**Background**

Switchboard builders need an open, one-pole base for size 00 blade fuses (IEC 60269-2). It goes on a panel or a rail inside a closed board, which guards its bare live parts. It is a standard item bought on price, but it must carry full current for decades. We expect to make 100,000 a year.

**Goals**

- Carry 160 A continuously at 690/800 V AC, with a fuse that gives off up to 12 W. Fuses are changed off load.
- Release the fuse at a pull of 60 to 250 N, for blades 5.8 to 6.2 mm thick.
- Let a fitter tighten each cable lug with one spanner, and take the base off its rail with a screwdriver from the front.

**Constraints**

- Fuse: 78.5 mm long, body 49 mm, blades 6 × 15 mm, contacts 57 mm apart.
- Terminals: M8 studs at 100 mm centres, lug face 25 ± 1 mm above the panel, lugs up to 5 mm thick, 10 N·m.
- Panel: two M6 screws 25 mm apart, heads up to 12 mm across, 3 N·m.
- Rail: IEC 60715, 35 mm wide, flanges 1 or 1.5 mm thick. The base stays on when a fuse is pulled.
- Existing accessories: barrier tabs 9 × 1.2 mm at 25.5 × 32.2 mm centres; shroud hooks 5.5 × 2 mm at 72.8 × 27.8 mm centres; ganging tongues 2.4 mm thick at 52 mm centres.
- At least 10 mm of air between live metal and the panel.
- At most 135 × 42 × 65 mm without the fuse, and 150 g.
- Flame-retardant insulation.

We have moulding, presswork, machining, wire forming, plating and assembly in house, and the usual suppliers of fasteners, ceramics, castings, extrusions and springs.

## Design

**What loads the base**

Three loads matter. The 160 A flows all the time, so every joint and narrow section makes heat for good. The lug nut puts 10 N·m into each terminal. Pulling a fuse lifts the base with up to 250 N, 125 N at each contact and, on a rail, 125 N at each flange.

The fuse fixes the middle: 57 mm between contacts. The studs fix the ends. I put one insulating body under both contacts and let the terminal plates overhang it. A body under the whole plates would be 121 mm long; mine is 87.4 mm, or 94 mm over the cups for the bolt heads, and those heads stay open to assembly. The price is bare live metal past the body's ends, which the board and the shrouds must guard.

**Getting 160 A into a blade**

I want no joint between lug and fuse blade, so plate, legs and jaws are one piece of half-hard copper, 1.8 mm thick and silver plated. The plate is 22 mm wide, 39.6 mm².

The jaws must lie along the base while the plate lies flat. One way is to fold them up from the edges of a narrow neck. To suit a 6 mm blade that neck is only 6 + 2 × 1.8 = 9.6 mm wide, 17 mm² of copper, or 9 A/mm². Instead I stand two legs up at the plate's inner end and twist each through a quarter turn. Each keeps its full 7 × 1.8 = 12.6 mm², so the pair runs at 160 / 25.2 = 6.3 A/mm². With about 23 mm of leg and 20 mm of plate the copper is near 25 µΩ, and 160² × 25 µΩ is 0.6 W a contact, small beside the fuse's 12 W.

A tab between the legs stops the blade 15.5 mm above the contact's seat. The 15 mm blade then ends at 30.5 mm, below the flares that start at 31.5 mm.

**Holding the grip when copper is warm**

The jaws are formed 5.7 mm apart. I estimate that the copper alone gives about 55 N a face on a 6 mm blade. At a friction of 0.2 that is 4 × 0.2 × 55 = 44 N of pull, below the 60 N wanted, and warm copper relaxes. So steel does most of the work: a yoke of 3 mm spring wire round each pair of jaws.

With arms 22.8 mm high on a 23.6 mm crossbar, a sharp-cornered yoke comes to 41 N/mm; rounded corners bring my estimate to 48 N/mm. Bent to press 76 N at a 5.7 mm gap, it gives 76 + 0.3 × 48 = 90 N on a 6 mm blade. The crossbar sees 90 × 22.8 / 2.65 = 775 MPa, and 860 MPa at the 100 N of a 6.2 mm blade, about half the tensile strength of hard-drawn wire. With 2.5 mm wire 90 N would mean 1,340 MPa.

Steel and copper together should grip with 99 to 192 N a face over the blade range. That is 79 N of pull at worst (friction 0.2) and 230 N at most (0.3). If the copper relaxed completely, the yokes alone would still hold a 5.8 mm blade with 4 × 0.2 × 81 = 65 N. That is only 5 N over the limit, before the steel relaxes, so lasting grip isn't shown.

**One spanner, 10 N·m**

The stud is an M8 × 20 bolt pushed up through the plate. Its head sits in a moulded cup that holds three flats, so one spanner does. Above the plate 18.2 mm of bolt remain; a 5 mm lug, the 2.1 mm conical washer and a 6.8 mm nut leave 4.3 mm. An M8 × 16 would leave 0.3 mm. The lug lies straight on the copper, so the current need not pass through the bolt.

The plate's tang lies between two cheeks with 0.15 mm of play a side, and two M3 screws hold it from below. They cut no thread in plastic: they roll it in the copper, where raised collars give about 2.8 mm of thread instead of 1.8 mm. If the screws took the whole torque, each would carry 10,000 / 12 = 830 N on 3 × 2.8 mm of moulding, about 100 MPa. That is too near the material's strength to rely on, so the screw holes have the same 0.15 mm play as the cheeks, and both share the load.

**The body**

I considered a thermoset compound, which stands more heat. It is slower to mould and needs deflashing, and I want thin walls and hooks in the same piece. Glass-filled flame-retardant PBT does that and takes up little moisture. At 100,000 a year an injection mould is the plain choice.

The mould asks for even walls, so the underside is cored to 1.8 mm walls, a 2 mm deck and 2.8 mm contact seats. Most upright faces have draft. The deck lies at 16 mm, which leaves 22.5 mm under the blades for the fuse's body. Deep wells hold the screw heads 17.2 mm above the panel.

The panel screws sit in counterbores with floors 3.5 mm thick. At 3 N·m an M6 pulls about 3 / (0.2 × 0.006) = 2.5 kN. Pads inside the rail's channel, and two ribs on the latch side, carry that to the panel.

The accessories get slots along the deck's edges, windows in the cheeks, and upright grooves 2.6 mm wide at the sides.

**On and off the rail**

Two fixed hooks go under one flange. Square windows in the deck above let the mould form their upper faces without a slide. The other flange needs something that moves 3 mm. A moulded spring tongue is the cheapest idea: 2 mm thick and 26 mm long, it would strain by 3 × 2 × 3 / (2 × 26²) = 1.3 % at each release, and it would creep because the rail keeps it bent. I use a separate moulded latch that slides in two grooves, driven by a stainless coil of 0.6 mm wire, 4.2 mm across, with ten active coils (about 2.4 N/mm). It costs a forked slide in the body's mould.

The slot is 1.8 mm high to take both flanges. Hooks and latch end in 60° wedges, so the coil lifts either flange to its seat. With the fuse out, a screwdriver goes through a hole in the deck into a blind pocket in the latch and levers it back.

**Putting it together**

1. A fixture spreads each yoke and lets its tips into the holes of the jaws. Bolt, washer and nut go on the plate. Washers, nuts, bolts and screws are bought standard parts.
2. Each contact drops between its cheeks, the bolt's head into its cup.
3. Four screws go in from below, with a dummy fuse in the jaws to align them.
4. The coil goes on the latch's spigot. The latch is laid in 3.8 mm ahead of its place, where the coil is slack, and pushed back until two barbs snap behind a post.

**Check against the brief**

- 160 A at 690/800 V with a 12 W fuse: sections as above; temperature rise and insulation to be tested.
- Decades at full current: open. The yokes' relaxation at working heat must be worked out, then the joints aged.
- Pull of 60 to 250 N: 79 to 230 N by estimate; to be tested.
- One spanner: the cup keeps the bolt's head from turning by its shape; its strength at 10 N·m is to be tested. Screwdriver from the front: met, 3 mm of travel takes the latch 0.7 mm clear of the flange.
- Fuse: met, 57 mm between contacts.
- Studs: met, 100 mm centres, lug face at 24.8 mm, 5 mm lugs fit. 10 N·m: to be tested.
- Panel screws: spacing and heads met, with 12.3 mm of flat floor. The floor under 2.5 kN: to be tested; I estimate up to 85 MPa.
- Rail: both flanges fit. Staying on under 250 N: to be tested.
- Accessories: met, with slots 9.5 × 1.5 mm, windows 6 × 2.4 mm and grooves 2.6 mm wide, all at the given centres.
- Air to the panel: met. It is 17.2 mm direct, and 13 mm in total where the latch's coil lies in the way.
- Size: met, 121 × 37 × 59 mm. Mass: met, 120 g.
- Flame-retardant insulation: met, V0 grade.
- Price: not costed.

Some weak spots stay open. A 6.2 mm blade takes the copper legs locally to about 280 MPa by estimate, so they may bed in slightly; I must work out the grip left for a 5.8 mm blade. Some 45 N sideways at a jaw's tip bends it for good, so fuses must go in and out straight. If the buyer can't count on that, the jaws need stiffening. A 1 mm flange has 0.8 mm of lift in the slot under a hard pull. The latch holds the base along the rail with only about 6 N; I must ask the buyer whether end clamps are allowed. The release hole is close to a contact, so the screwdriver must be insulated and lean away from it. That contact can be live with the fuse out, so the base may come off the rail only with the supply switched off and both contacts proved dead. Instructions saying so have yet to be written and packed with each base, and the buyer has yet to agree to them; otherwise the hole needs a moulded guard.

design.py (build123d, millimetres) builds the pieces and their assembly, and ends with product, the parts list, where each made piece names the folder of its shop programs. Its other words: bodies: what moves as one, the first standing still; joins: how the copies of a body hold; joints: a tree, each at 0 in the pose drawn; stops: copies that meet at the end of a range; springs: their two ends; order: each copy with the way it comes from, and how far; show: about six seconds of the product at work; stands: false if it is held, hung or bolted down; mounted: what a wall, door or bench holds; comes_out: pulls right out; limbs: a latch, tab or flap that bends as part of its piece; yearly: how many are made in a year; spec: the ratings, loads, sizes and flows of such a product.

FILE: design.py
"""One-pole base for a size 00 blade fuse (IEC 60269-2), 160 A, 690/800 V AC."""
from math import atan2, cos, degrees, pi, radians, sin, tan
from build123d import *

# Body
BODY_L, BODY_W, NECK_W = 87.4, 37, 30
DECK_L, DECK_Z, SEAT_Z, CHEEK_Z = 46.4, 16, 23, 25.6
BLOCK_X, BLOCK_W, BLOCK_R, BLEND_R = 28.6, 33.4, 4, 4
SHOULDER_X, HEEL_X, HEEL_Z = 29.5, 40.5, 5
RECESS_IN, RECESS_OUT, LEDGE_Y, LEDGE_T = 4.4, 7, 17, 2
GROOVE_X, GROOVE_W, RIB_Z = 26, 2.6, 2
ARCH_W, ARCH_Z = 8.6, 8
MOUNT_PITCH, MOUNT_D, CBORE_D, CBORE_Z, CBORE_R = 25, 8, 15.5, 9, 1.5
SLOT_X, SLOT_Y, SLOT_L, SLOT_W = 12.75, 16.1, 9.5, 1.5
WINDOW_X, WINDOW_Y, WINDOW = 16.2, 11.7, 4
EYE_X, EYE_Y, EYE_L, EYE_W = 36.4, 13.9, 6, 2.4
SEAT_HOLE_X, SEAT_HOLE_D = 33.7, 5.4
DRAFT, CORE_DRAFT, EDGE_R, PLAY = 1, 0.5, 0.5, 0.15
WALL, ROOF, SEAT_T = 1.8, 2, 2.8  # cored underside
CUP_X, CUP_W, CUP_Z, CUP_T = 47, 14.6, 17, 1.5  # cup for the terminal bolt's head
# Seat for the top-hat rails IEC 60715 TH35-7.5 and TH35-15: 35 wide, flanges 1 and 1.5 thick, channel 25 and 24 wide
RAIL_W, RAIL_Z, FOOT_X, LEAD_R = 36, 5.5, 8, 2.5
HOOK_X, HOOK_Z, HOOK_FOOT, WEDGE, PAD_X, PAD_W = 15.5, 3.7, 17.3, 60, 9.3, 13

# Contact: z counts from the plate's underside
T, BEND_R = 1.8, 1.5
STUD_X, STUD_HOLE = 50, 8.4
PLATE_END, PLATE_W, PLATE_R, TANG_X, TANG_W = 60.5, 22, 2.5, 44.5, 20
COLLAR_X, COLLAR_Y, COLLAR_D, COLLAR_H, COLLAR_HOLE = 36.2, 6, 6, 1.1, 2.7
PIP_D, PIP_H = 3, 0.8
JAW_X, FORK_X = 28.5, 32.6
JAW_GAP, SHUT_GAP = 5.7, 5.1
BLADE = 6  # IEC 60269-2 size 00: blades 6 x 15, contacts 57 apart
LEG_GAP, LAND_Z = BLADE, 20  # the legs leave the blade's edge free; the jaws close in above them and grip beside the spring
TWIST_LOW, TWIST_HIGH, TWIST_STEPS, RAKE = 4, 12.5, 8, 40  # the twist ends on a line that rises toward the stud at the rake
STOP_Z, STOP_SLIT = 15.5, 1.5  # the blade's seat; its slit is as wide as a punch
FLARE_Z, FLARE, FLARE_R, TIP_L, TIP_R = 31.5, 25, 3, 2.8, 1.5
EYELET_Z, EYELET_D = 25.8, 2.7

# Jaw spring, 90 N on a blade: z counts from the crossbar's axis
WIRE, YOKE_W, YOKE_R, YOKE_SLOPE, WIRE_CHAMFER = 3, 23.6, 5, 40, 0.5
BAR_X, BAR_Z, TIP_Y, TIP_Z = 33, 3.8, JAW_GAP / 2 + T, 22.8  # the tips' edges sink 0.6 into the jaws' holes

# Rail latch, shut, and its guideway
NOSE_X, NOSE_FOOT, NOSE_ANGLE, LATCH_TRAVEL = -15.2, -16.3, 37, 3
KEEL_X, KEEL_W, KEEL_LOW, LATCH_Z = -26, 8.4, 0.2, 3.2
FLANK_X, FLANK_W, FLANK_LOW, LUG_L, GUIDE_W = -21.6, 11.4, 1.55, 2.4, 14.8
PRY_X, PRY_L, PRY_HOLE_X, PRY_HOLE_D = -24.5, 5.5, -25, 5.5
POST_X, POST_T, POST_W, ARM_T, BARB, BARB_L = -37.8, 1.7, 5, 1.5, 0.5, 1.8
ENTRY = 3.8  # the latch goes in so far ahead of its place, and is pushed back until its barbs snap
GATE_X, GATE_L, GATE_SINK = -20.1, 2.6, 0.5
COIL_D, COIL_WIRE = 4.2, 0.6

# Contact screw, M3 with a captive washer
SCREW_D, SCREW_L, PAN_D, PAN_H, SEMS_D, SEMS_T = 3, 8, 5.6, 2.4, 7, 0.6

# Terminal hardware
STUD_D, STUD_L, PITCH, HEX_AF, HEAD_H, NUT_H = 8, 20, 1.25, 13, 5.3, 6.8
WASHER_D, WASHER_HOLE, WASHER_T, WASHER_H, WASHER_RIBS = 18, 8.2, 1.4, 2.1, 45

OUT_R, RISE = BEND_R + T, tan(radians(RAKE))
LEG_Y, JAW_Y = LEG_GAP / 2, JAW_GAP / 2
JAW_LEAN = Vector(0, JAW_Y - LEG_Y, LAND_Z - TWIST_HIGH)
JAW_W = TANG_W / 2 - LEG_Y
HOLE_X = JAW_X + JAW_W / 2
COIL_L = KEEL_X - POST_X
WEDGE_RUN = (RAIL_Z - HOOK_Z) / tan(radians(WEDGE))
CUP_ROOT = BODY_L / 2 - CUP_Z * tan(radians(DRAFT))
# Outlines as (x, y, corner radius)
TIP = [(0, 0, 0), (0, TIP_L, TIP_R), (JAW_W, TIP_L, TIP_R), (JAW_W, 0, 0)]
PLATE_EDGE = [(PLATE_END, 0, 0), (PLATE_END, PLATE_W / 2, PLATE_R), (TANG_X + 1, PLATE_W / 2, 1), (TANG_X, TANG_W / 2, 1),
              (JAW_X + OUT_R, TANG_W / 2, 0)]
PLATE_FORK = [(JAW_X + OUT_R, LEG_Y, 0), (FORK_X, LEG_Y, 0.7), (FORK_X, 0, 0)]
KNEE_Z = TIP_Z - (YOKE_W / 2 - TIP_Y) * tan(radians(YOKE_SLOPE))
YOKE = [(-TIP_Y, TIP_Z), (-YOKE_W / 2, KNEE_Z), (-YOKE_W / 2, 0), (YOKE_W / 2, 0), (YOKE_W / 2, KNEE_Z), (TIP_Y, TIP_Z)]

MOUNTS = [(x, 0) for x in (-MOUNT_PITCH / 2, MOUNT_PITCH / 2)]
ENDS = [Rot(0, 0, 0), Rot(0, 0, 180)]
UP = (Align.CENTER, Align.CENTER, Align.MIN)


def outline(corners):
    """A face from (x, y, corner radius) points."""
    with BuildSketch() as sketch:
        with BuildLine():
            FilletPolyline([c[:2] for c in corners], radius=[c[2] for c in corners], close=True)
        make_face()
    return sketch.sketch


def span(x0, x1, width, radius=0):
    """A rectangle about the centre line, from x0 to x1."""
    return outline([(x0, -width / 2, radius), (x1, -width / 2, radius), (x1, width / 2, radius), (x0, width / 2, radius)])


def under_cups():
    """The room below the bolts' cups, where the end walls lean inward."""
    return [extrude(end * Pos(0, 0, CUP_Z) * span(CUP_ROOT, CUP_X, CUP_W), CUP_Z, dir=(0, 0, -1), taper=-CORE_DRAFT, mode=Mode.PRIVATE)
            for end in ENDS]


def latch_grooves(length):
    """The room for the latch's flanks, from the rail outward."""
    section = Plane.YZ.offset(1 - RAIL_W / 2) * Pos(0, (FLANK_LOW + HOOK_Z) / 2)
    with BuildPart(mode=Mode.PRIVATE) as grooves:
        with BuildSketch(section):
            Rectangle(FLANK_W + 2 * PLAY, HOOK_Z - FLANK_LOW + 2 * PLAY)
        extrude(amount=-length, taper=-CORE_DRAFT)
    return grooves.part


def body_form():
    """The body with all that is formed from above, before it is cored."""
    side, neck, r = BODY_W / 2, NECK_W / 2, 0.9
    quarter = [(HEEL_X, BLOCK_W / 2 - 0.3, r), (SHOULDER_X, side, r), (SHOULDER_X, neck, 0), (DECK_L / 2, neck, 0),
               (DECK_L / 2, side, r), (RECESS_OUT, side, r), (RECESS_IN, neck, r)]
    half = quarter + [(-x, y, r) for x, y, r in reversed(quarter)]
    with BuildPart() as block:
        with BuildSketch():
            add(span(BLOCK_X, BODY_L / 2, BLOCK_W))
            fillet(vertices().group_by(Axis.X)[-1], BLOCK_R)
            fillet(vertices().group_by(Axis.X)[0], 1.5)
        extrude(amount=CHEEK_Z, taper=DRAFT)
        fillet(edges().group_by(Axis.Z)[-1], EDGE_R)
        with BuildSketch(Plane.XY.offset(SEAT_Z)):  # the contact's seat between the cheeks
            Rectangle(2 * BODY_L, TANG_W + 2 * PLAY)
        extrude(amount=CHEEK_Z - SEAT_Z, taper=-DRAFT, mode=Mode.SUBTRACT)
        fillet(edges(Select.LAST).group_by(Axis.Z)[0].sort_by(Axis.X)[0], 2 * EDGE_R)
    with BuildPart() as form:
        with BuildSketch():
            add(outline(half + [(-x, -y, r) for x, y, r in half]))
        extrude(amount=DECK_Z, taper=DRAFT)
        fillet(edges().group_by(Axis.Z)[-1], EDGE_R)
        with Locations(*ENDS):
            add(block.part)
        front = BLOCK_X + (DECK_Z + BLEND_R) * tan(radians(DRAFT))
        with BuildSketch(Plane.XZ):  # blend from deck to platform
            with Locations((front, DECK_Z)):
                Rectangle(2 * BLEND_R, 2 * BLEND_R)
            with Locations((front - BLEND_R, DECK_Z + BLEND_R)):
                Circle(BLEND_R, mode=Mode.SUBTRACT)
            mirror(about=Plane.YZ)
        extrude(amount=neck - 0.8, both=True)
        with BuildSketch(Plane.XY.offset(RIB_Z)):  # rounded ribs in the grooves, for the blocks that gang several bases
            with GridLocations(2 * GROOVE_X, 0, 2, 1):
                Rectangle(3.5 * GROOVE_W, BLOCK_W - 0.2)
                Rectangle(GROOVE_W, BLOCK_W, mode=Mode.SUBTRACT)
            fillet(vertices(), 0.8)
        extrude(amount=DECK_Z - 2 * RIB_Z, taper=DRAFT)
        with BuildSketch(Plane.XY.offset(RAIL_Z)):  # stepped ledges for the same blocks
            Rectangle(2 * RECESS_OUT, 2 * LEDGE_Y)
            with Locations(*ENDS):
                Polygon((0, -LEDGE_Y), (1, 0.3 - side), (RECESS_OUT + 0.5, 0.3 - side), (RECESS_OUT + 0.5, -LEDGE_Y), align=None)
        extrude(amount=LEDGE_T, taper=DRAFT)
        with BuildSketch(Plane.XY.offset(DECK_Z)):  # counterbores for the panel screws
            with Locations(*MOUNTS):
                Circle(CBORE_D / 2)
        extrude(amount=CBORE_Z - DECK_Z, taper=DRAFT, mode=Mode.SUBTRACT)
        fillet(edges(Select.LAST).group_by(Axis.Z)[0], CBORE_R)
        with BuildSketch(Plane.XY.offset(DECK_Z)):  # mounting holes, and slots for phase barriers
            with Locations(*MOUNTS):
                Circle(MOUNT_D / 2 + 0.1)
            with GridLocations(2 * SLOT_X, 2 * SLOT_Y, 2, 2):
                Rectangle(SLOT_L, SLOT_W)
        extrude(amount=RAIL_Z - DECK_Z, taper=CORE_DRAFT, mode=Mode.SUBTRACT)
        with BuildSketch(Plane.XY.offset(DECK_Z)):  # windows over the rail hooks
            with Locations((WINDOW_X, WINDOW_Y), (WINDOW_X, -WINDOW_Y)):
                Rectangle(WINDOW, WINDOW)
        extrude(amount=HOOK_Z - DECK_Z, taper=CORE_DRAFT, mode=Mode.SUBTRACT)
        with BuildSketch(Plane.XY.offset(CHEEK_Z)):  # eyes for terminal shrouds
            with GridLocations(2 * EYE_X, 2 * EYE_Y, 2, 2):
                Rectangle(EYE_L, EYE_W)
        extrude(amount=-ROOF - 1, taper=CORE_DRAFT, mode=Mode.SUBTRACT)
        with BuildSketch(Plane.XY.offset(SEAT_Z)):  # holes in the contacts' seats
            with GridLocations(2 * COLLAR_X, 2 * COLLAR_Y, 2, 2):
                Circle(SCREW_D / 2 + PLAY)  # as close as the cheeks, so that the screws share the terminal's torque
            with GridLocations(2 * SEAT_HOLE_X, 0, 2, 1):
                Circle(SEAT_HOLE_D / 2)
        extrude(amount=-SEAT_T, taper=DRAFT, mode=Mode.SUBTRACT)
        with BuildSketch(Plane.XY.offset(DECK_Z - ROOF)):  # a screwdriver reaches the latch from the front
            with Locations((PRY_HOLE_X, 0)):
                Circle(PRY_HOLE_D / 2)
        extrude(amount=ROOF + BLEND_R, taper=-DRAFT, mode=Mode.SUBTRACT)
        add(under_cups(), mode=Mode.SUBTRACT)
        with BuildSketch(Plane.XY.offset(CUP_Z), mode=Mode.PRIVATE) as cups:  # they hold the bolts' heads
            with Locations(*ENDS):
                add(span(CUP_ROOT - WALL, CUP_X, CUP_W))
        extrude(cups.sketch, SEAT_Z - CUP_Z, dir=(0, 0, 1), taper=DRAFT)
        extrude(cups.sketch, CUP_T, dir=(0, 0, -1), taper=45)
        with BuildSketch(Plane.XY.offset(SEAT_Z - HEAD_H - PLAY)):
            with GridLocations(2 * STUD_X, 0, 2, 1):
                RegularPolygon(HEX_AF / 2 + PLAY, 6, major_radius=False, rotation=30)
        extrude(amount=HEAD_H + PLAY, taper=-CORE_DRAFT, mode=Mode.SUBTRACT)
    return form.part


def make_body():
    rail, well = RAIL_W / 2, BLOCK_X + WALL
    with BuildPart() as core:  # pockets in the underside
        with BuildSketch():
            Rectangle(2 * (FOOT_X - WALL), NECK_W - 2 * WALL)
            with Locations(*ENDS):
                add(span(FOOT_X, rail, BODY_W - 2 * WALL))
                add(span(rail + WALL, DECK_L / 2 - WALL, BODY_W - 2 * WALL))
                add(span(rail + WALL, BLOCK_X, NECK_W - 2 * WALL))
            fillet(vertices(), 0.7)
        extrude(amount=DECK_Z - ROOF, taper=CORE_DRAFT)
        fillet(edges().group_by(Axis.Z)[-1], EDGE_R)
        with BuildSketch():  # deep wells keep the live screw heads from the panel
            with Locations(*ENDS):
                add(span(well, BODY_L / 2 - WALL, BLOCK_W - 2 * WALL, BLOCK_R - WALL))
        extrude(amount=SEAT_Z - SEAT_T, taper=DRAFT)
        with BuildSketch(Plane.XY.offset(SEAT_Z - SEAT_T)):  # hollows in the cheeks
            with GridLocations(2 * EYE_X, 2 * (EYE_Y - EYE_W / 4), 2, 2):
                Rectangle(EYE_L + 2, EYE_W)
        extrude(amount=CHEEK_Z - ROOF - SEAT_Z + SEAT_T, taper=DRAFT)
        with BuildSketch(Plane.XY.offset(RAIL_Z)):  # bosses round the counterbores
            with Locations(*MOUNTS):
                Circle(CBORE_D / 2 + WALL - 0.2)
        extrude(amount=DECK_Z - ROOF - RAIL_Z, taper=-CORE_DRAFT, mode=Mode.SUBTRACT)
        with BuildSketch():  # two ribs guide the latch, and carry the panel screw's clamp
            add(span(-well + 1, -rail - 1, GUIDE_W))
            Rectangle(BODY_L, KEEL_W + 3 * PLAY, mode=Mode.SUBTRACT)
        extrude(amount=DECK_Z - ROOF, taper=-CORE_DRAFT, mode=Mode.SUBTRACT)
    with BuildPart() as body:
        add(body_form())
        add(core.part, mode=Mode.SUBTRACT)
        lean = RAIL_Z * tan(radians(DRAFT))
        with BuildSketch(Plane.XZ):  # notches for the rail's flanges, and the raised ends
            Polygon((FOOT_X - lean, 0), (rail + lean, 0), (rail, RAIL_Z), (FOOT_X, RAIL_Z), align=None)
            Polygon((SHOULDER_X, 0), (BODY_L, 0), (BODY_L, HEEL_Z), (HEEL_X, HEEL_Z), align=None)
            Polygon((0, 0), (RECESS_IN, 0), (RECESS_IN - lean, RAIL_Z), (0, RAIL_Z), align=None)
            mirror(about=Plane.YZ)
            with Locations((-rail - lean - LEAD_R, LEAD_R)):  # a round corner leads the rail in
                Rectangle(2 * LEAD_R, LEAD_R, align=(Align.MIN, Align.MAX))
                Circle(LEAD_R, mode=Mode.SUBTRACT)
        extrude(amount=BODY_W, both=True, mode=Mode.SUBTRACT)
        with BuildSketch(Plane.YZ.offset(BODY_L / 2), Plane.YZ.offset(-BODY_L / 2)):  # arches in the end walls
            Trapezoid(ARCH_W + 0.4, ARCH_Z, 90 - 2 * DRAFT, align=(Align.CENTER, Align.MIN))
            fillet(vertices().group_by(Axis.Y)[-1], 2)
        extrude(amount=BLOCK_R, both=True, mode=Mode.SUBTRACT)
        with BuildSketch(Plane.XY.offset(HOOK_Z)):  # fixed rail hooks
            with Locations((0, WINDOW_Y), (0, -WINDOW_Y)):
                add(span(HOOK_X, rail + 1, WINDOW - 0.4))
        extrude(amount=-HOOK_Z, taper=DRAFT)
        chamfer(edges(Select.LAST).filter_by(Axis.Y).sort_by(Axis.X)[:4], 0.7)
        with BuildSketch(Plane.XZ.offset(WINDOW_Y), Plane.XZ.offset(-WINDOW_Y)):  # wedges lift the flange to its seat
            Polygon((HOOK_FOOT, HOOK_Z), (HOOK_FOOT + WEDGE_RUN, HOOK_Z), (HOOK_FOOT + WEDGE_RUN, RAIL_Z), align=None)
        extrude(amount=WINDOW / 2 - 0.2, both=True)
        with BuildSketch(Plane.XY.offset(RAIL_Z)):  # pads carry the panel screws' clamp, inside the rail's channel
            with Locations(*ENDS):
                add(span(FOOT_X - WALL / 2, PAD_X, PAD_W))
            with Locations(*MOUNTS):
                Circle(MOUNT_D / 2 + PLAY, mode=Mode.SUBTRACT)
        extrude(amount=-RAIL_Z, taper=DRAFT)
        with BuildSketch():  # the latch's guideway
            add(span(-well - 1, 1 - rail, KEEL_W + 4 * PLAY))
        extrude(amount=RAIL_Z, taper=CORE_DRAFT, mode=Mode.SUBTRACT)
        add(latch_grooves(well - rail + 2), mode=Mode.SUBTRACT)
        with BuildSketch():  # gaps in the grooves' lips let the latch's lugs in
            add(span(KEEL_X + ENTRY - LUG_L - PLAY, KEEL_X + ENTRY + PLAY, FLANK_W + 2 * PLAY))
        extrude(amount=FLANK_LOW, mode=Mode.SUBTRACT)
        with BuildSketch(Plane.XY.offset(LATCH_Z - COIL_D / 2)):  # a post seats the coil and stops the latch both ways
            add(span(POST_X - POST_T, POST_X, POST_W))
            add(span(WALL - BODY_L / 2, POST_X, ARM_T))
        extrude(amount=SEAT_Z - SEAT_T - LATCH_Z + COIL_D / 2, taper=-CORE_DRAFT)
    return body.part


def twist_point(along, across):
    """A point in the middle of the strip, which turns about its inner edge; along runs from 0 to 1."""
    turn = pi / 2 * sin(pi / 2 * along) ** 2
    return Vector(JAW_X + T / 2 * cos(turn) + across * sin(turn), LEG_Y + T / 2 * sin(turn) + across * cos(turn),
                  TWIST_LOW + along * (TWIST_HIGH - TWIST_LOW) + across * sin(turn) * RISE)


def twist_section(along):
    """The strip's four corners there."""
    inner, outer = twist_point(along, 0), twist_point(along, JAW_W)
    runs = [twist_point(along + 0.01, edge) - twist_point(along - 0.01, edge) for edge in (0, JAW_W)]
    a, b = ((outer - inner).cross(run).normalized() * T / 2 for run in runs)
    return [inner - a, inner + a, outer + b, outer - b]


def contact_form():
    """The contact as the press forms it, before it is pierced."""
    with BuildPart() as form:
        extrude(outline(PLATE_EDGE + PLATE_FORK), T, dir=(0, 0, 1))
        revolve(faces().sort_by(Axis.X)[0], Axis((JAW_X + OUT_R, 0, OUT_R), (0, 1, 0)), 90)
        with Locations((JAW_X, LEG_Y, OUT_R)):  # leg, twist and jaw keep the strip's full width
            Box(T, JAW_W, TWIST_LOW - OUT_R, align=Align.MIN)
        add(Solid.make_loft([Wire.make_polygon(twist_section(step / TWIST_STEPS)) for step in range(TWIST_STEPS + 1)]))
        extrude(faces().filter_by(GeomType.PLANE).sort_by(Axis.Z)[-1], JAW_LEAN.length, dir=JAW_LEAN)
        extrude(faces().filter_by(GeomType.PLANE).sort_by(Axis.Z)[-1], FLARE_Z, dir=(0, 0, 1))
        split(bisect_by=Plane.XY.offset(FLARE_Z), keep=Keep.BOTTOM)
        flare = Axis((JAW_X, JAW_Y + T + FLARE_R, FLARE_Z), (-1, 0, 0))
        revolve(faces().sort_by(Axis.Z)[-1], flare, FLARE)
        tip = extrude(Plane.XZ.offset(-JAW_Y) * Pos(JAW_X, FLARE_Z) * outline(TIP), T, dir=(0, 1, 0), mode=Mode.PRIVATE)
        add(tip.rotate(flare, FLARE))
        mirror(about=Plane.XZ)
        with Locations((JAW_X, -LEG_Y - T / 2, TWIST_HIGH)):  # a tab on one jaw seats the middle of the blade's edge
            Box(T, T / 2 + LEG_GAP - STOP_SLIT, STOP_Z - TWIST_HIGH, align=Align.MIN)
        with Locations((COLLAR_X, COLLAR_Y, T), (COLLAR_X, -COLLAR_Y, T)):  # screw collars, conical
            Cone(COLLAR_D / 2, COLLAR_D / 2 - COLLAR_H / RISE, COLLAR_H, align=UP)
        with Locations((COLLAR_X, 0, T)):  # pip behind the spring's crossbar
            Cone(PIP_D / 2, PIP_D / 2 - PIP_H / RISE, PIP_H, align=UP)
        with Locations((COLLAR_X, 0)), GridLocations(0, COLLAR_Y, 1, 3):  # the dents that raise them
            Cone(PIP_D / 2, PIP_D / 2 - PIP_H / RISE, PIP_H, align=UP, mode=Mode.SUBTRACT)
    return form.part


def make_contact():
    with BuildPart() as contact:
        add(contact_form())
        with Locations(Location((HOLE_X, 0, EYELET_Z), (90, 0, 0))):  # seats of the spring's tips
            Cylinder(EYELET_D / 2, PLATE_W, mode=Mode.SUBTRACT)
        with Locations(*[(COLLAR_X, y, T + COLLAR_H) for y in (COLLAR_Y, -COLLAR_Y)]):  # the screws roll their own thread
            Hole(COLLAR_HOLE / 2, T + COLLAR_H)
        with Locations((STUD_X, 0, T)):
            Hole(STUD_HOLE / 2, T)
    return contact.part


def make_jaw_spring():
    with BuildPart() as spring:
        with BuildLine(Plane.YZ) as path:
            FilletPolyline(YOKE, radius=YOKE_R)
        with BuildSketch(Plane(path.line @ 0, z_dir=path.line % 0)):
            Circle(WIRE / 2)
        sweep()
        chamfer(faces().filter_by(GeomType.PLANE).edges(), WIRE_CHAMFER)
    return spring.part


def make_rail_latch():
    """A slider in the body's grooves. The coil drives its wedge under the rail's flange; two barbed arms keep it on the post."""
    top, side, catch = RAIL_Z - PLAY, KEEL_W / 2, POST_X - POST_T
    with BuildPart() as latch:
        with BuildSketch(Plane.XY.offset(LATCH_Z), mode=Mode.PRIVATE) as keel:
            add(span(KEEL_X, NOSE_X, KEEL_W))
        extrude(keel.sketch, top - LATCH_Z, dir=(0, 0, 1), taper=CORE_DRAFT)
        extrude(keel.sketch, LATCH_Z - KEEL_LOW, dir=(0, 0, -1), taper=CORE_DRAFT)
        with BuildSketch(Plane.XY.offset(FLANK_LOW)):  # lugs, arms and flanks
            with Locations((KEEL_X, side - ARM_T)):
                Rectangle(LUG_L, (FLANK_W - KEEL_W) / 2 + ARM_T, align=(Align.MAX, Align.MIN))
            Polygon((KEEL_X + 1, side), (catch - BARB_L, side), (catch - BARB_L, side - ARM_T), (catch - 0.3, POST_W / 2 - BARB),
                    (catch, POST_W / 2 - BARB), (catch, side - ARM_T), (KEEL_X + 1, side - ARM_T), align=None)
            mirror(about=Plane.XZ)
            add(span(FLANK_X, NOSE_X, FLANK_W))
        extrude(amount=HOOK_Z - FLANK_LOW)
        with Locations(Location((KEEL_X + 1, 0, LATCH_Z), (0, -90, 0))):  # the coil's spigot ends the travel
            Cylinder(COIL_D / 2 - COIL_WIRE - PLAY, COIL_L - LATCH_TRAVEL + 1, align=UP)
        with BuildSketch(Plane.XZ):  # lead-in, tread and wedge
            Polygon((NOSE_X - LATCH_Z * tan(radians(NOSE_ANGLE)), 0), (NOSE_X, 0), (NOSE_X, LATCH_Z), align=None)
            Polygon((NOSE_FOOT, HOOK_Z), (NOSE_X, HOOK_Z), (NOSE_X, RAIL_Z), (NOSE_FOOT - WEDGE_RUN, RAIL_Z), align=None)
        extrude(amount=FLANK_W, both=True, mode=Mode.SUBTRACT)
        with BuildSketch(Plane.XY.offset(top)):  # pocket for the screwdriver
            add(span(PRY_X, PRY_X + PRY_L, KEEL_W - 2 * WALL, 0.5))
        extrude(amount=KEEL_LOW + ARM_T - top, taper=DRAFT, mode=Mode.SUBTRACT)
        with Locations((GATE_X, FLANK_W / 2, LATCH_Z)):  # a notch keeps the gate's scar off the groove's wall
            Box(GATE_L, 2 * GATE_SINK, HOOK_Z - LATCH_Z, align=UP, mode=Mode.SUBTRACT)
        with Locations(MOUNTS[0]):  # room for the panel screw
            Cylinder(MOUNT_D / 2 - PLAY, RAIL_Z, align=UP, mode=Mode.SUBTRACT)
    return latch.part


def make_latch_spring():
    with BuildPart() as coil:
        with BuildSketch():
            Circle(COIL_D / 2)
            Circle(COIL_D / 2 - COIL_WIRE, mode=Mode.SUBTRACT)
        extrude(amount=COIL_L)
    return coil.part


def hexagon(height):
    """Head or nut of an M8, with chamfered corners."""
    with BuildPart() as hexa:
        Cylinder(HEX_AF / 2 + 1.1, height, align=UP)
        chamfer(edges().filter_by(GeomType.CIRCLE), 0.8, 1.1, reference=faces().filter_by(GeomType.CYLINDER)[0])
        with BuildSketch():
            RegularPolygon(HEX_AF / 2, 6, major_radius=False)
        extrude(amount=height, mode=Mode.INTERSECT)
    return hexa.part


def make_bolt():
    with BuildPart() as bolt:
        with Locations((0, 0, -STUD_L)):
            Cylinder(STUD_D / 2, STUD_L, align=UP)
        chamfer(edges().sort_by(Axis.Z)[0], 0.8)
        add(hexagon(HEAD_H))
    return bolt.part


def make_nut():
    with BuildPart() as nut:
        add(hexagon(NUT_H))
        with Locations((0, 0, NUT_H)):
            CounterSinkHole(STUD_D / 2, STUD_D / 2 + 0.4, counter_sink_angle=90)
    return nut.part


def make_washer():
    inner, flat, outer = WASHER_HOLE / 2, HEX_AF / 2 - 1, WASHER_D / 2
    with BuildPart() as washer:
        with BuildSketch(Plane.XZ):
            Polygon((inner, WASHER_H), (inner, WASHER_H - WASHER_T), (flat, WASHER_H - WASHER_T), (outer - 0.3, 0), (outer, 0),
                    (outer, WASHER_T), (flat, WASHER_H), align=None)
        revolve()
        with PolarLocations(outer - 1.8, WASHER_RIBS):  # serrations; they run on under the nut and lock it
            with Locations((0, 0, WASHER_T + 0.45)):
                Box(2.2, 0.4, 0.4, rotation=(0, degrees(atan2(WASHER_H - WASHER_T, outer - flat)), 0), mode=Mode.SUBTRACT)
    return washer.part


def make_contact_screw():
    with BuildPart() as screw:
        Cylinder(PAN_D / 2, SEMS_T + PAN_H, align=UP)
        fillet(edges().sort_by(Axis.Z)[-1], PAN_H / 2)
        Cylinder(SEMS_D / 2, SEMS_T, align=UP)
        with Locations((0, 0, SEMS_T - SCREW_L)):
            Cylinder(SCREW_D / 2, SCREW_L, align=UP)
        chamfer(edges().sort_by(Axis.Z)[0], 0.4)
        with BuildSketch(Plane.XY.offset(SEMS_T + PAN_H)):
            Rectangle(SCREW_D, 0.7)
            Rectangle(0.7, SCREW_D)
        extrude(amount=-PAN_H / 2, mode=Mode.SUBTRACT)
    return screw.part


PLATE_Z = SEAT_Z + T
YOKE_LEAN = degrees(atan2(HOLE_X - BAR_X, EYELET_Z - BAR_Z))
FLEX_Z = OUT_R
SHUT, SPREAD = (degrees(atan2((gap - JAW_GAP) / 2, EYELET_Z - FLEX_Z)) for gap in (SHUT_GAP, BLADE))
TOP_Z, SLIT_Y = FLARE_Z + TIP_L + T, LEG_Y - STOP_SLIT / 2
ARM_X = KEEL_X - LUG_L
ARM_BEND = degrees(atan2(BARB, ARM_X - POST_X + POST_T))
POLES = [(1, 1), (2, -1)]  # each contact's number, and the way it lies along x
JAWS = {f"Contact-{n} jaw {name}": (n, way, side) for n, way in POLES for name, side in (("a", 1), ("b", -1))}

if __name__ == "__main__":
    contact, spring, screw = make_contact(), make_jaw_spring(), make_contact_screw()
    bolt, washer, nut = make_bolt(), make_washer(), make_nut()
    seats = [end * Location((COLLAR_X, y, SEAT_Z - SEAT_T), (180, 0, 0)) for end in ENDS for y in (COLLAR_Y, -COLLAR_Y)]
    assembly = Compound(children=[
        Location() * make_body(),  # Body-1
        *[end * Pos(0, 0, SEAT_Z) * contact for end in ENDS],  # Contact
        *[end * Location((BAR_X, 0, SEAT_Z + BAR_Z), (0, YOKE_LEAN, 0)) * spring for end in ENDS],  # Jaw spring
        *[seat * screw for seat in seats],  # Contact screw
        *[end * Location((STUD_X, 0, SEAT_Z), (180, 0, 30)) * bolt for end in ENDS],  # Terminal bolt
        *[end * Pos(STUD_X, 0, PLATE_Z) * washer for end in ENDS],  # Contact washer
        *[end * Location((STUD_X, 0, PLATE_Z + WASHER_H), (0, 0, 30)) * nut for end in ENDS],  # Nut
        Location() * make_rail_latch(),  # Rail latch-1
        Location((KEEL_X, 0, LATCH_Z), (0, -90, 0)) * make_latch_spring(),  # Latch spring-1
    ])

product = {
    "name": "NH00 fuse base, one pole",
    "yearly": 100000,
    "pieces": {
        "Body": {"folder": "body", "material": "PBT-GF30 V0", "finish": "#c6c7c0 plastic"},
        "Contact": {"folder": "contact", "material": "copper ETP", "finish": "#ddd6b0 silver"},
        "Jaw spring": {"folder": "jaw_spring", "material": "spring steel", "finish": "#686662 phosphated steel"},
        "Rail latch": {"folder": "rail_latch", "material": "PBT-GF30 V0", "finish": "#c6c7c0 plastic"},
        "Latch spring": {"folder": "latch_spring", "material": "stainless steel 304", "finish": "stainless steel"},
        "Contact screw": {"bought": "thread-rolling pan head screw DIN 7500 C M3x8, with captive conical washer DIN 6908 7 x 0.6",
                          "material": "case-hardening steel 16MnCr5", "finish": "zinc steel", "grams": 0.9,
                          "threads": [{"male": True, "d": SCREW_D, "pitch": -0.5, "from": [0, 0, 0], "to": [0, 0, SEMS_T - SCREW_L]}]},
        "Terminal bolt": {"bought": "ISO4017 M8x20", "finish": "#b4c5d0 zinc steel"},
        "Contact washer": {"bought": "ribbed conical contact washer NF E 25-511 M8, 18 x 1.4", "material": "spring steel",
                           "finish": "#aaaaa6 zinc steel", "grams": 2.2},
        "Nut": {"bought": "ISO4032 M8", "finish": "#b4c5d0 zinc steel"},
    },
    "bodies": {"base": ["Body-1"], "latch": ["Rail latch-1"], "nut 1": ["Nut-1"], "nut 2": ["Nut-2"]},
    # A fixture spreads each yoke and lets its tips into the jaws' holes
    "joins": [[f"Jaw spring-{n}", f"Contact-{n}", "snap"] for n, _ in POLES],
    "limbs": [*[{"name": jaw, "of": f"Contact-{n}",
                 "box": [[JAW_X - 1, min(SLIT_Y, side * PLATE_W), FLEX_Z], [JAW_X + JAW_W + 1, max(SLIT_Y, side * PLATE_W), TOP_Z + 1]],
                 "at": [way * HOLE_X, way * side * (JAW_GAP + T) / 2, SEAT_Z + FLEX_Z], "axis": [-way * side, 0, 0], "range": [SHUT, SPREAD]}
                for jaw, (n, way, side) in JAWS.items()],
              *[{"name": arm, "of": "Rail latch-1",
                 "box": [[-BODY_L / 2, min(side * ARM_T, side * FLANK_W), 0], [ARM_X, max(side * ARM_T, side * FLANK_W), RAIL_Z]],
                 "at": [ARM_X, side * (KEEL_W - ARM_T) / 2, LATCH_Z], "axis": [0, 0, -side], "range": [0, ARM_BEND]}
                for arm, side in (("latch arm a", 1), ("latch arm b", -1))]],
    "joints": [
        {"name": "release", "type": "slide", "on": "base", "moves": "latch", "at": [KEEL_X, 0, LATCH_Z], "axis": [-1, 0, 0],
         "range": [0, LATCH_TRAVEL]},
        *[{"name": f"terminal {n}", "type": "screw", "on": "base", "moves": f"nut {n}", "at": [way * STUD_X, 0, PLATE_Z], "axis": [0, 0, 1],
           "pitch": PITCH, "range": [0, 360 * (STUD_L - T - WASHER_H) / PITCH], "comes_out": True} for n, way in POLES]],
    "stops": [{"joint": "release", "at": 0, "between": ["latch arm a", "Body-1"]},
              {"joint": "release", "at": LATCH_TRAVEL, "between": ["Rail latch-1", "Body-1"]}],
    "springs": [
        {"copy": "Latch spring-1", "from": ["latch", [KEEL_X, 0, LATCH_Z]], "to": ["base", [POST_X, 0, LATCH_Z]]},
        *[{"copy": f"Jaw spring-{n}", "from": [f"Contact-{n} jaw a", [way * HOLE_X, way * TIP_Y, SEAT_Z + BAR_Z + TIP_Z]],
           "to": [f"Contact-{n} jaw b", [way * HOLE_X, -way * TIP_Y, SEAT_Z + BAR_Z + TIP_Z]]} for n, way in POLES]],
    "order": [
        {"put": ["Body-1"]},
        *[step for n, way in POLES for step in (
            {"group": f"clip {n}", "steps": [{"put": [f"Contact-{n}"]},
                                             {"put": [f"Jaw spring-{n}"], "path": [[0, 0, 1], [way * 32, 0, 0]]},
                                             {"put": [f"Terminal bolt-{n}"], "from": [0, 0, -1], "travel": 25},
                                             {"put": [f"Contact washer-{n}"], "from": [0, 0, 1], "travel": 40},
                                             {"put": [f"Nut-{n}"], "from": [0, 0, 1], "travel": 40}]},
            {"put": [f"@clip {n}"], "from": [0, 0, 1], "travel": 10})],
        {"put": [f"Contact screw-{n}" for n in (1, 2, 3, 4)], "from": [0, 0, -1], "travel": 30},
        {"group": "latch", "steps": [{"put": ["Rail latch-1"]}, {"put": ["Latch spring-1"], "from": [-1, 0, 0], "travel": 20}]},
        {"put": ["@latch"], "path": [[ENTRY, 0, 0], [0, 0, -10]]}],
    "show": [{"move": {"release": LATCH_TRAVEL}, "seconds": 0.7}, {"move": {"release": 0}, "seconds": 0.5},
             {"move": {"terminal 1": 2520, "terminal 2": 2520}, "seconds": 1.8}, {"move": {"terminal 1": 0, "terminal 2": 0}, "seconds": 1.8},
             *[{"move": dict.fromkeys(JAWS, angle), "seconds": 0.5} for angle in (SHUT, SPREAD, SHUT)]],
    "spec": {"size": [2 * PLATE_END, BODY_W, 59], "grams": 120, "volts": 690, "ip": 0,
             "mates": [["Body-1", f"holes {MOUNT_PITCH}"], ["Terminal bolt-1", "M8"], ["Terminal bolt-2", "M8"]],
             "loads": [*[{"on": f"Contact-{n}", "newtons": 125, "way": [0, 0, 1], "at": [way * HOLE_X, 0, SEAT_Z + EYELET_Z]} for n, way in POLES],
                       {"on": "Rail latch-1", "newtons": 125, "way": [0, 0, -1], "at": [NOSE_FOOT, 0, HOOK_Z]},
                       *[{"joint": f"terminal {n}", "newton_metres": 10} for n, _ in POLES]]},
    "stands": False,  # screwed to a panel or clipped on a rail, inside a switchboard that guards its bare contacts
    "mounted": ["Body-1"],
}
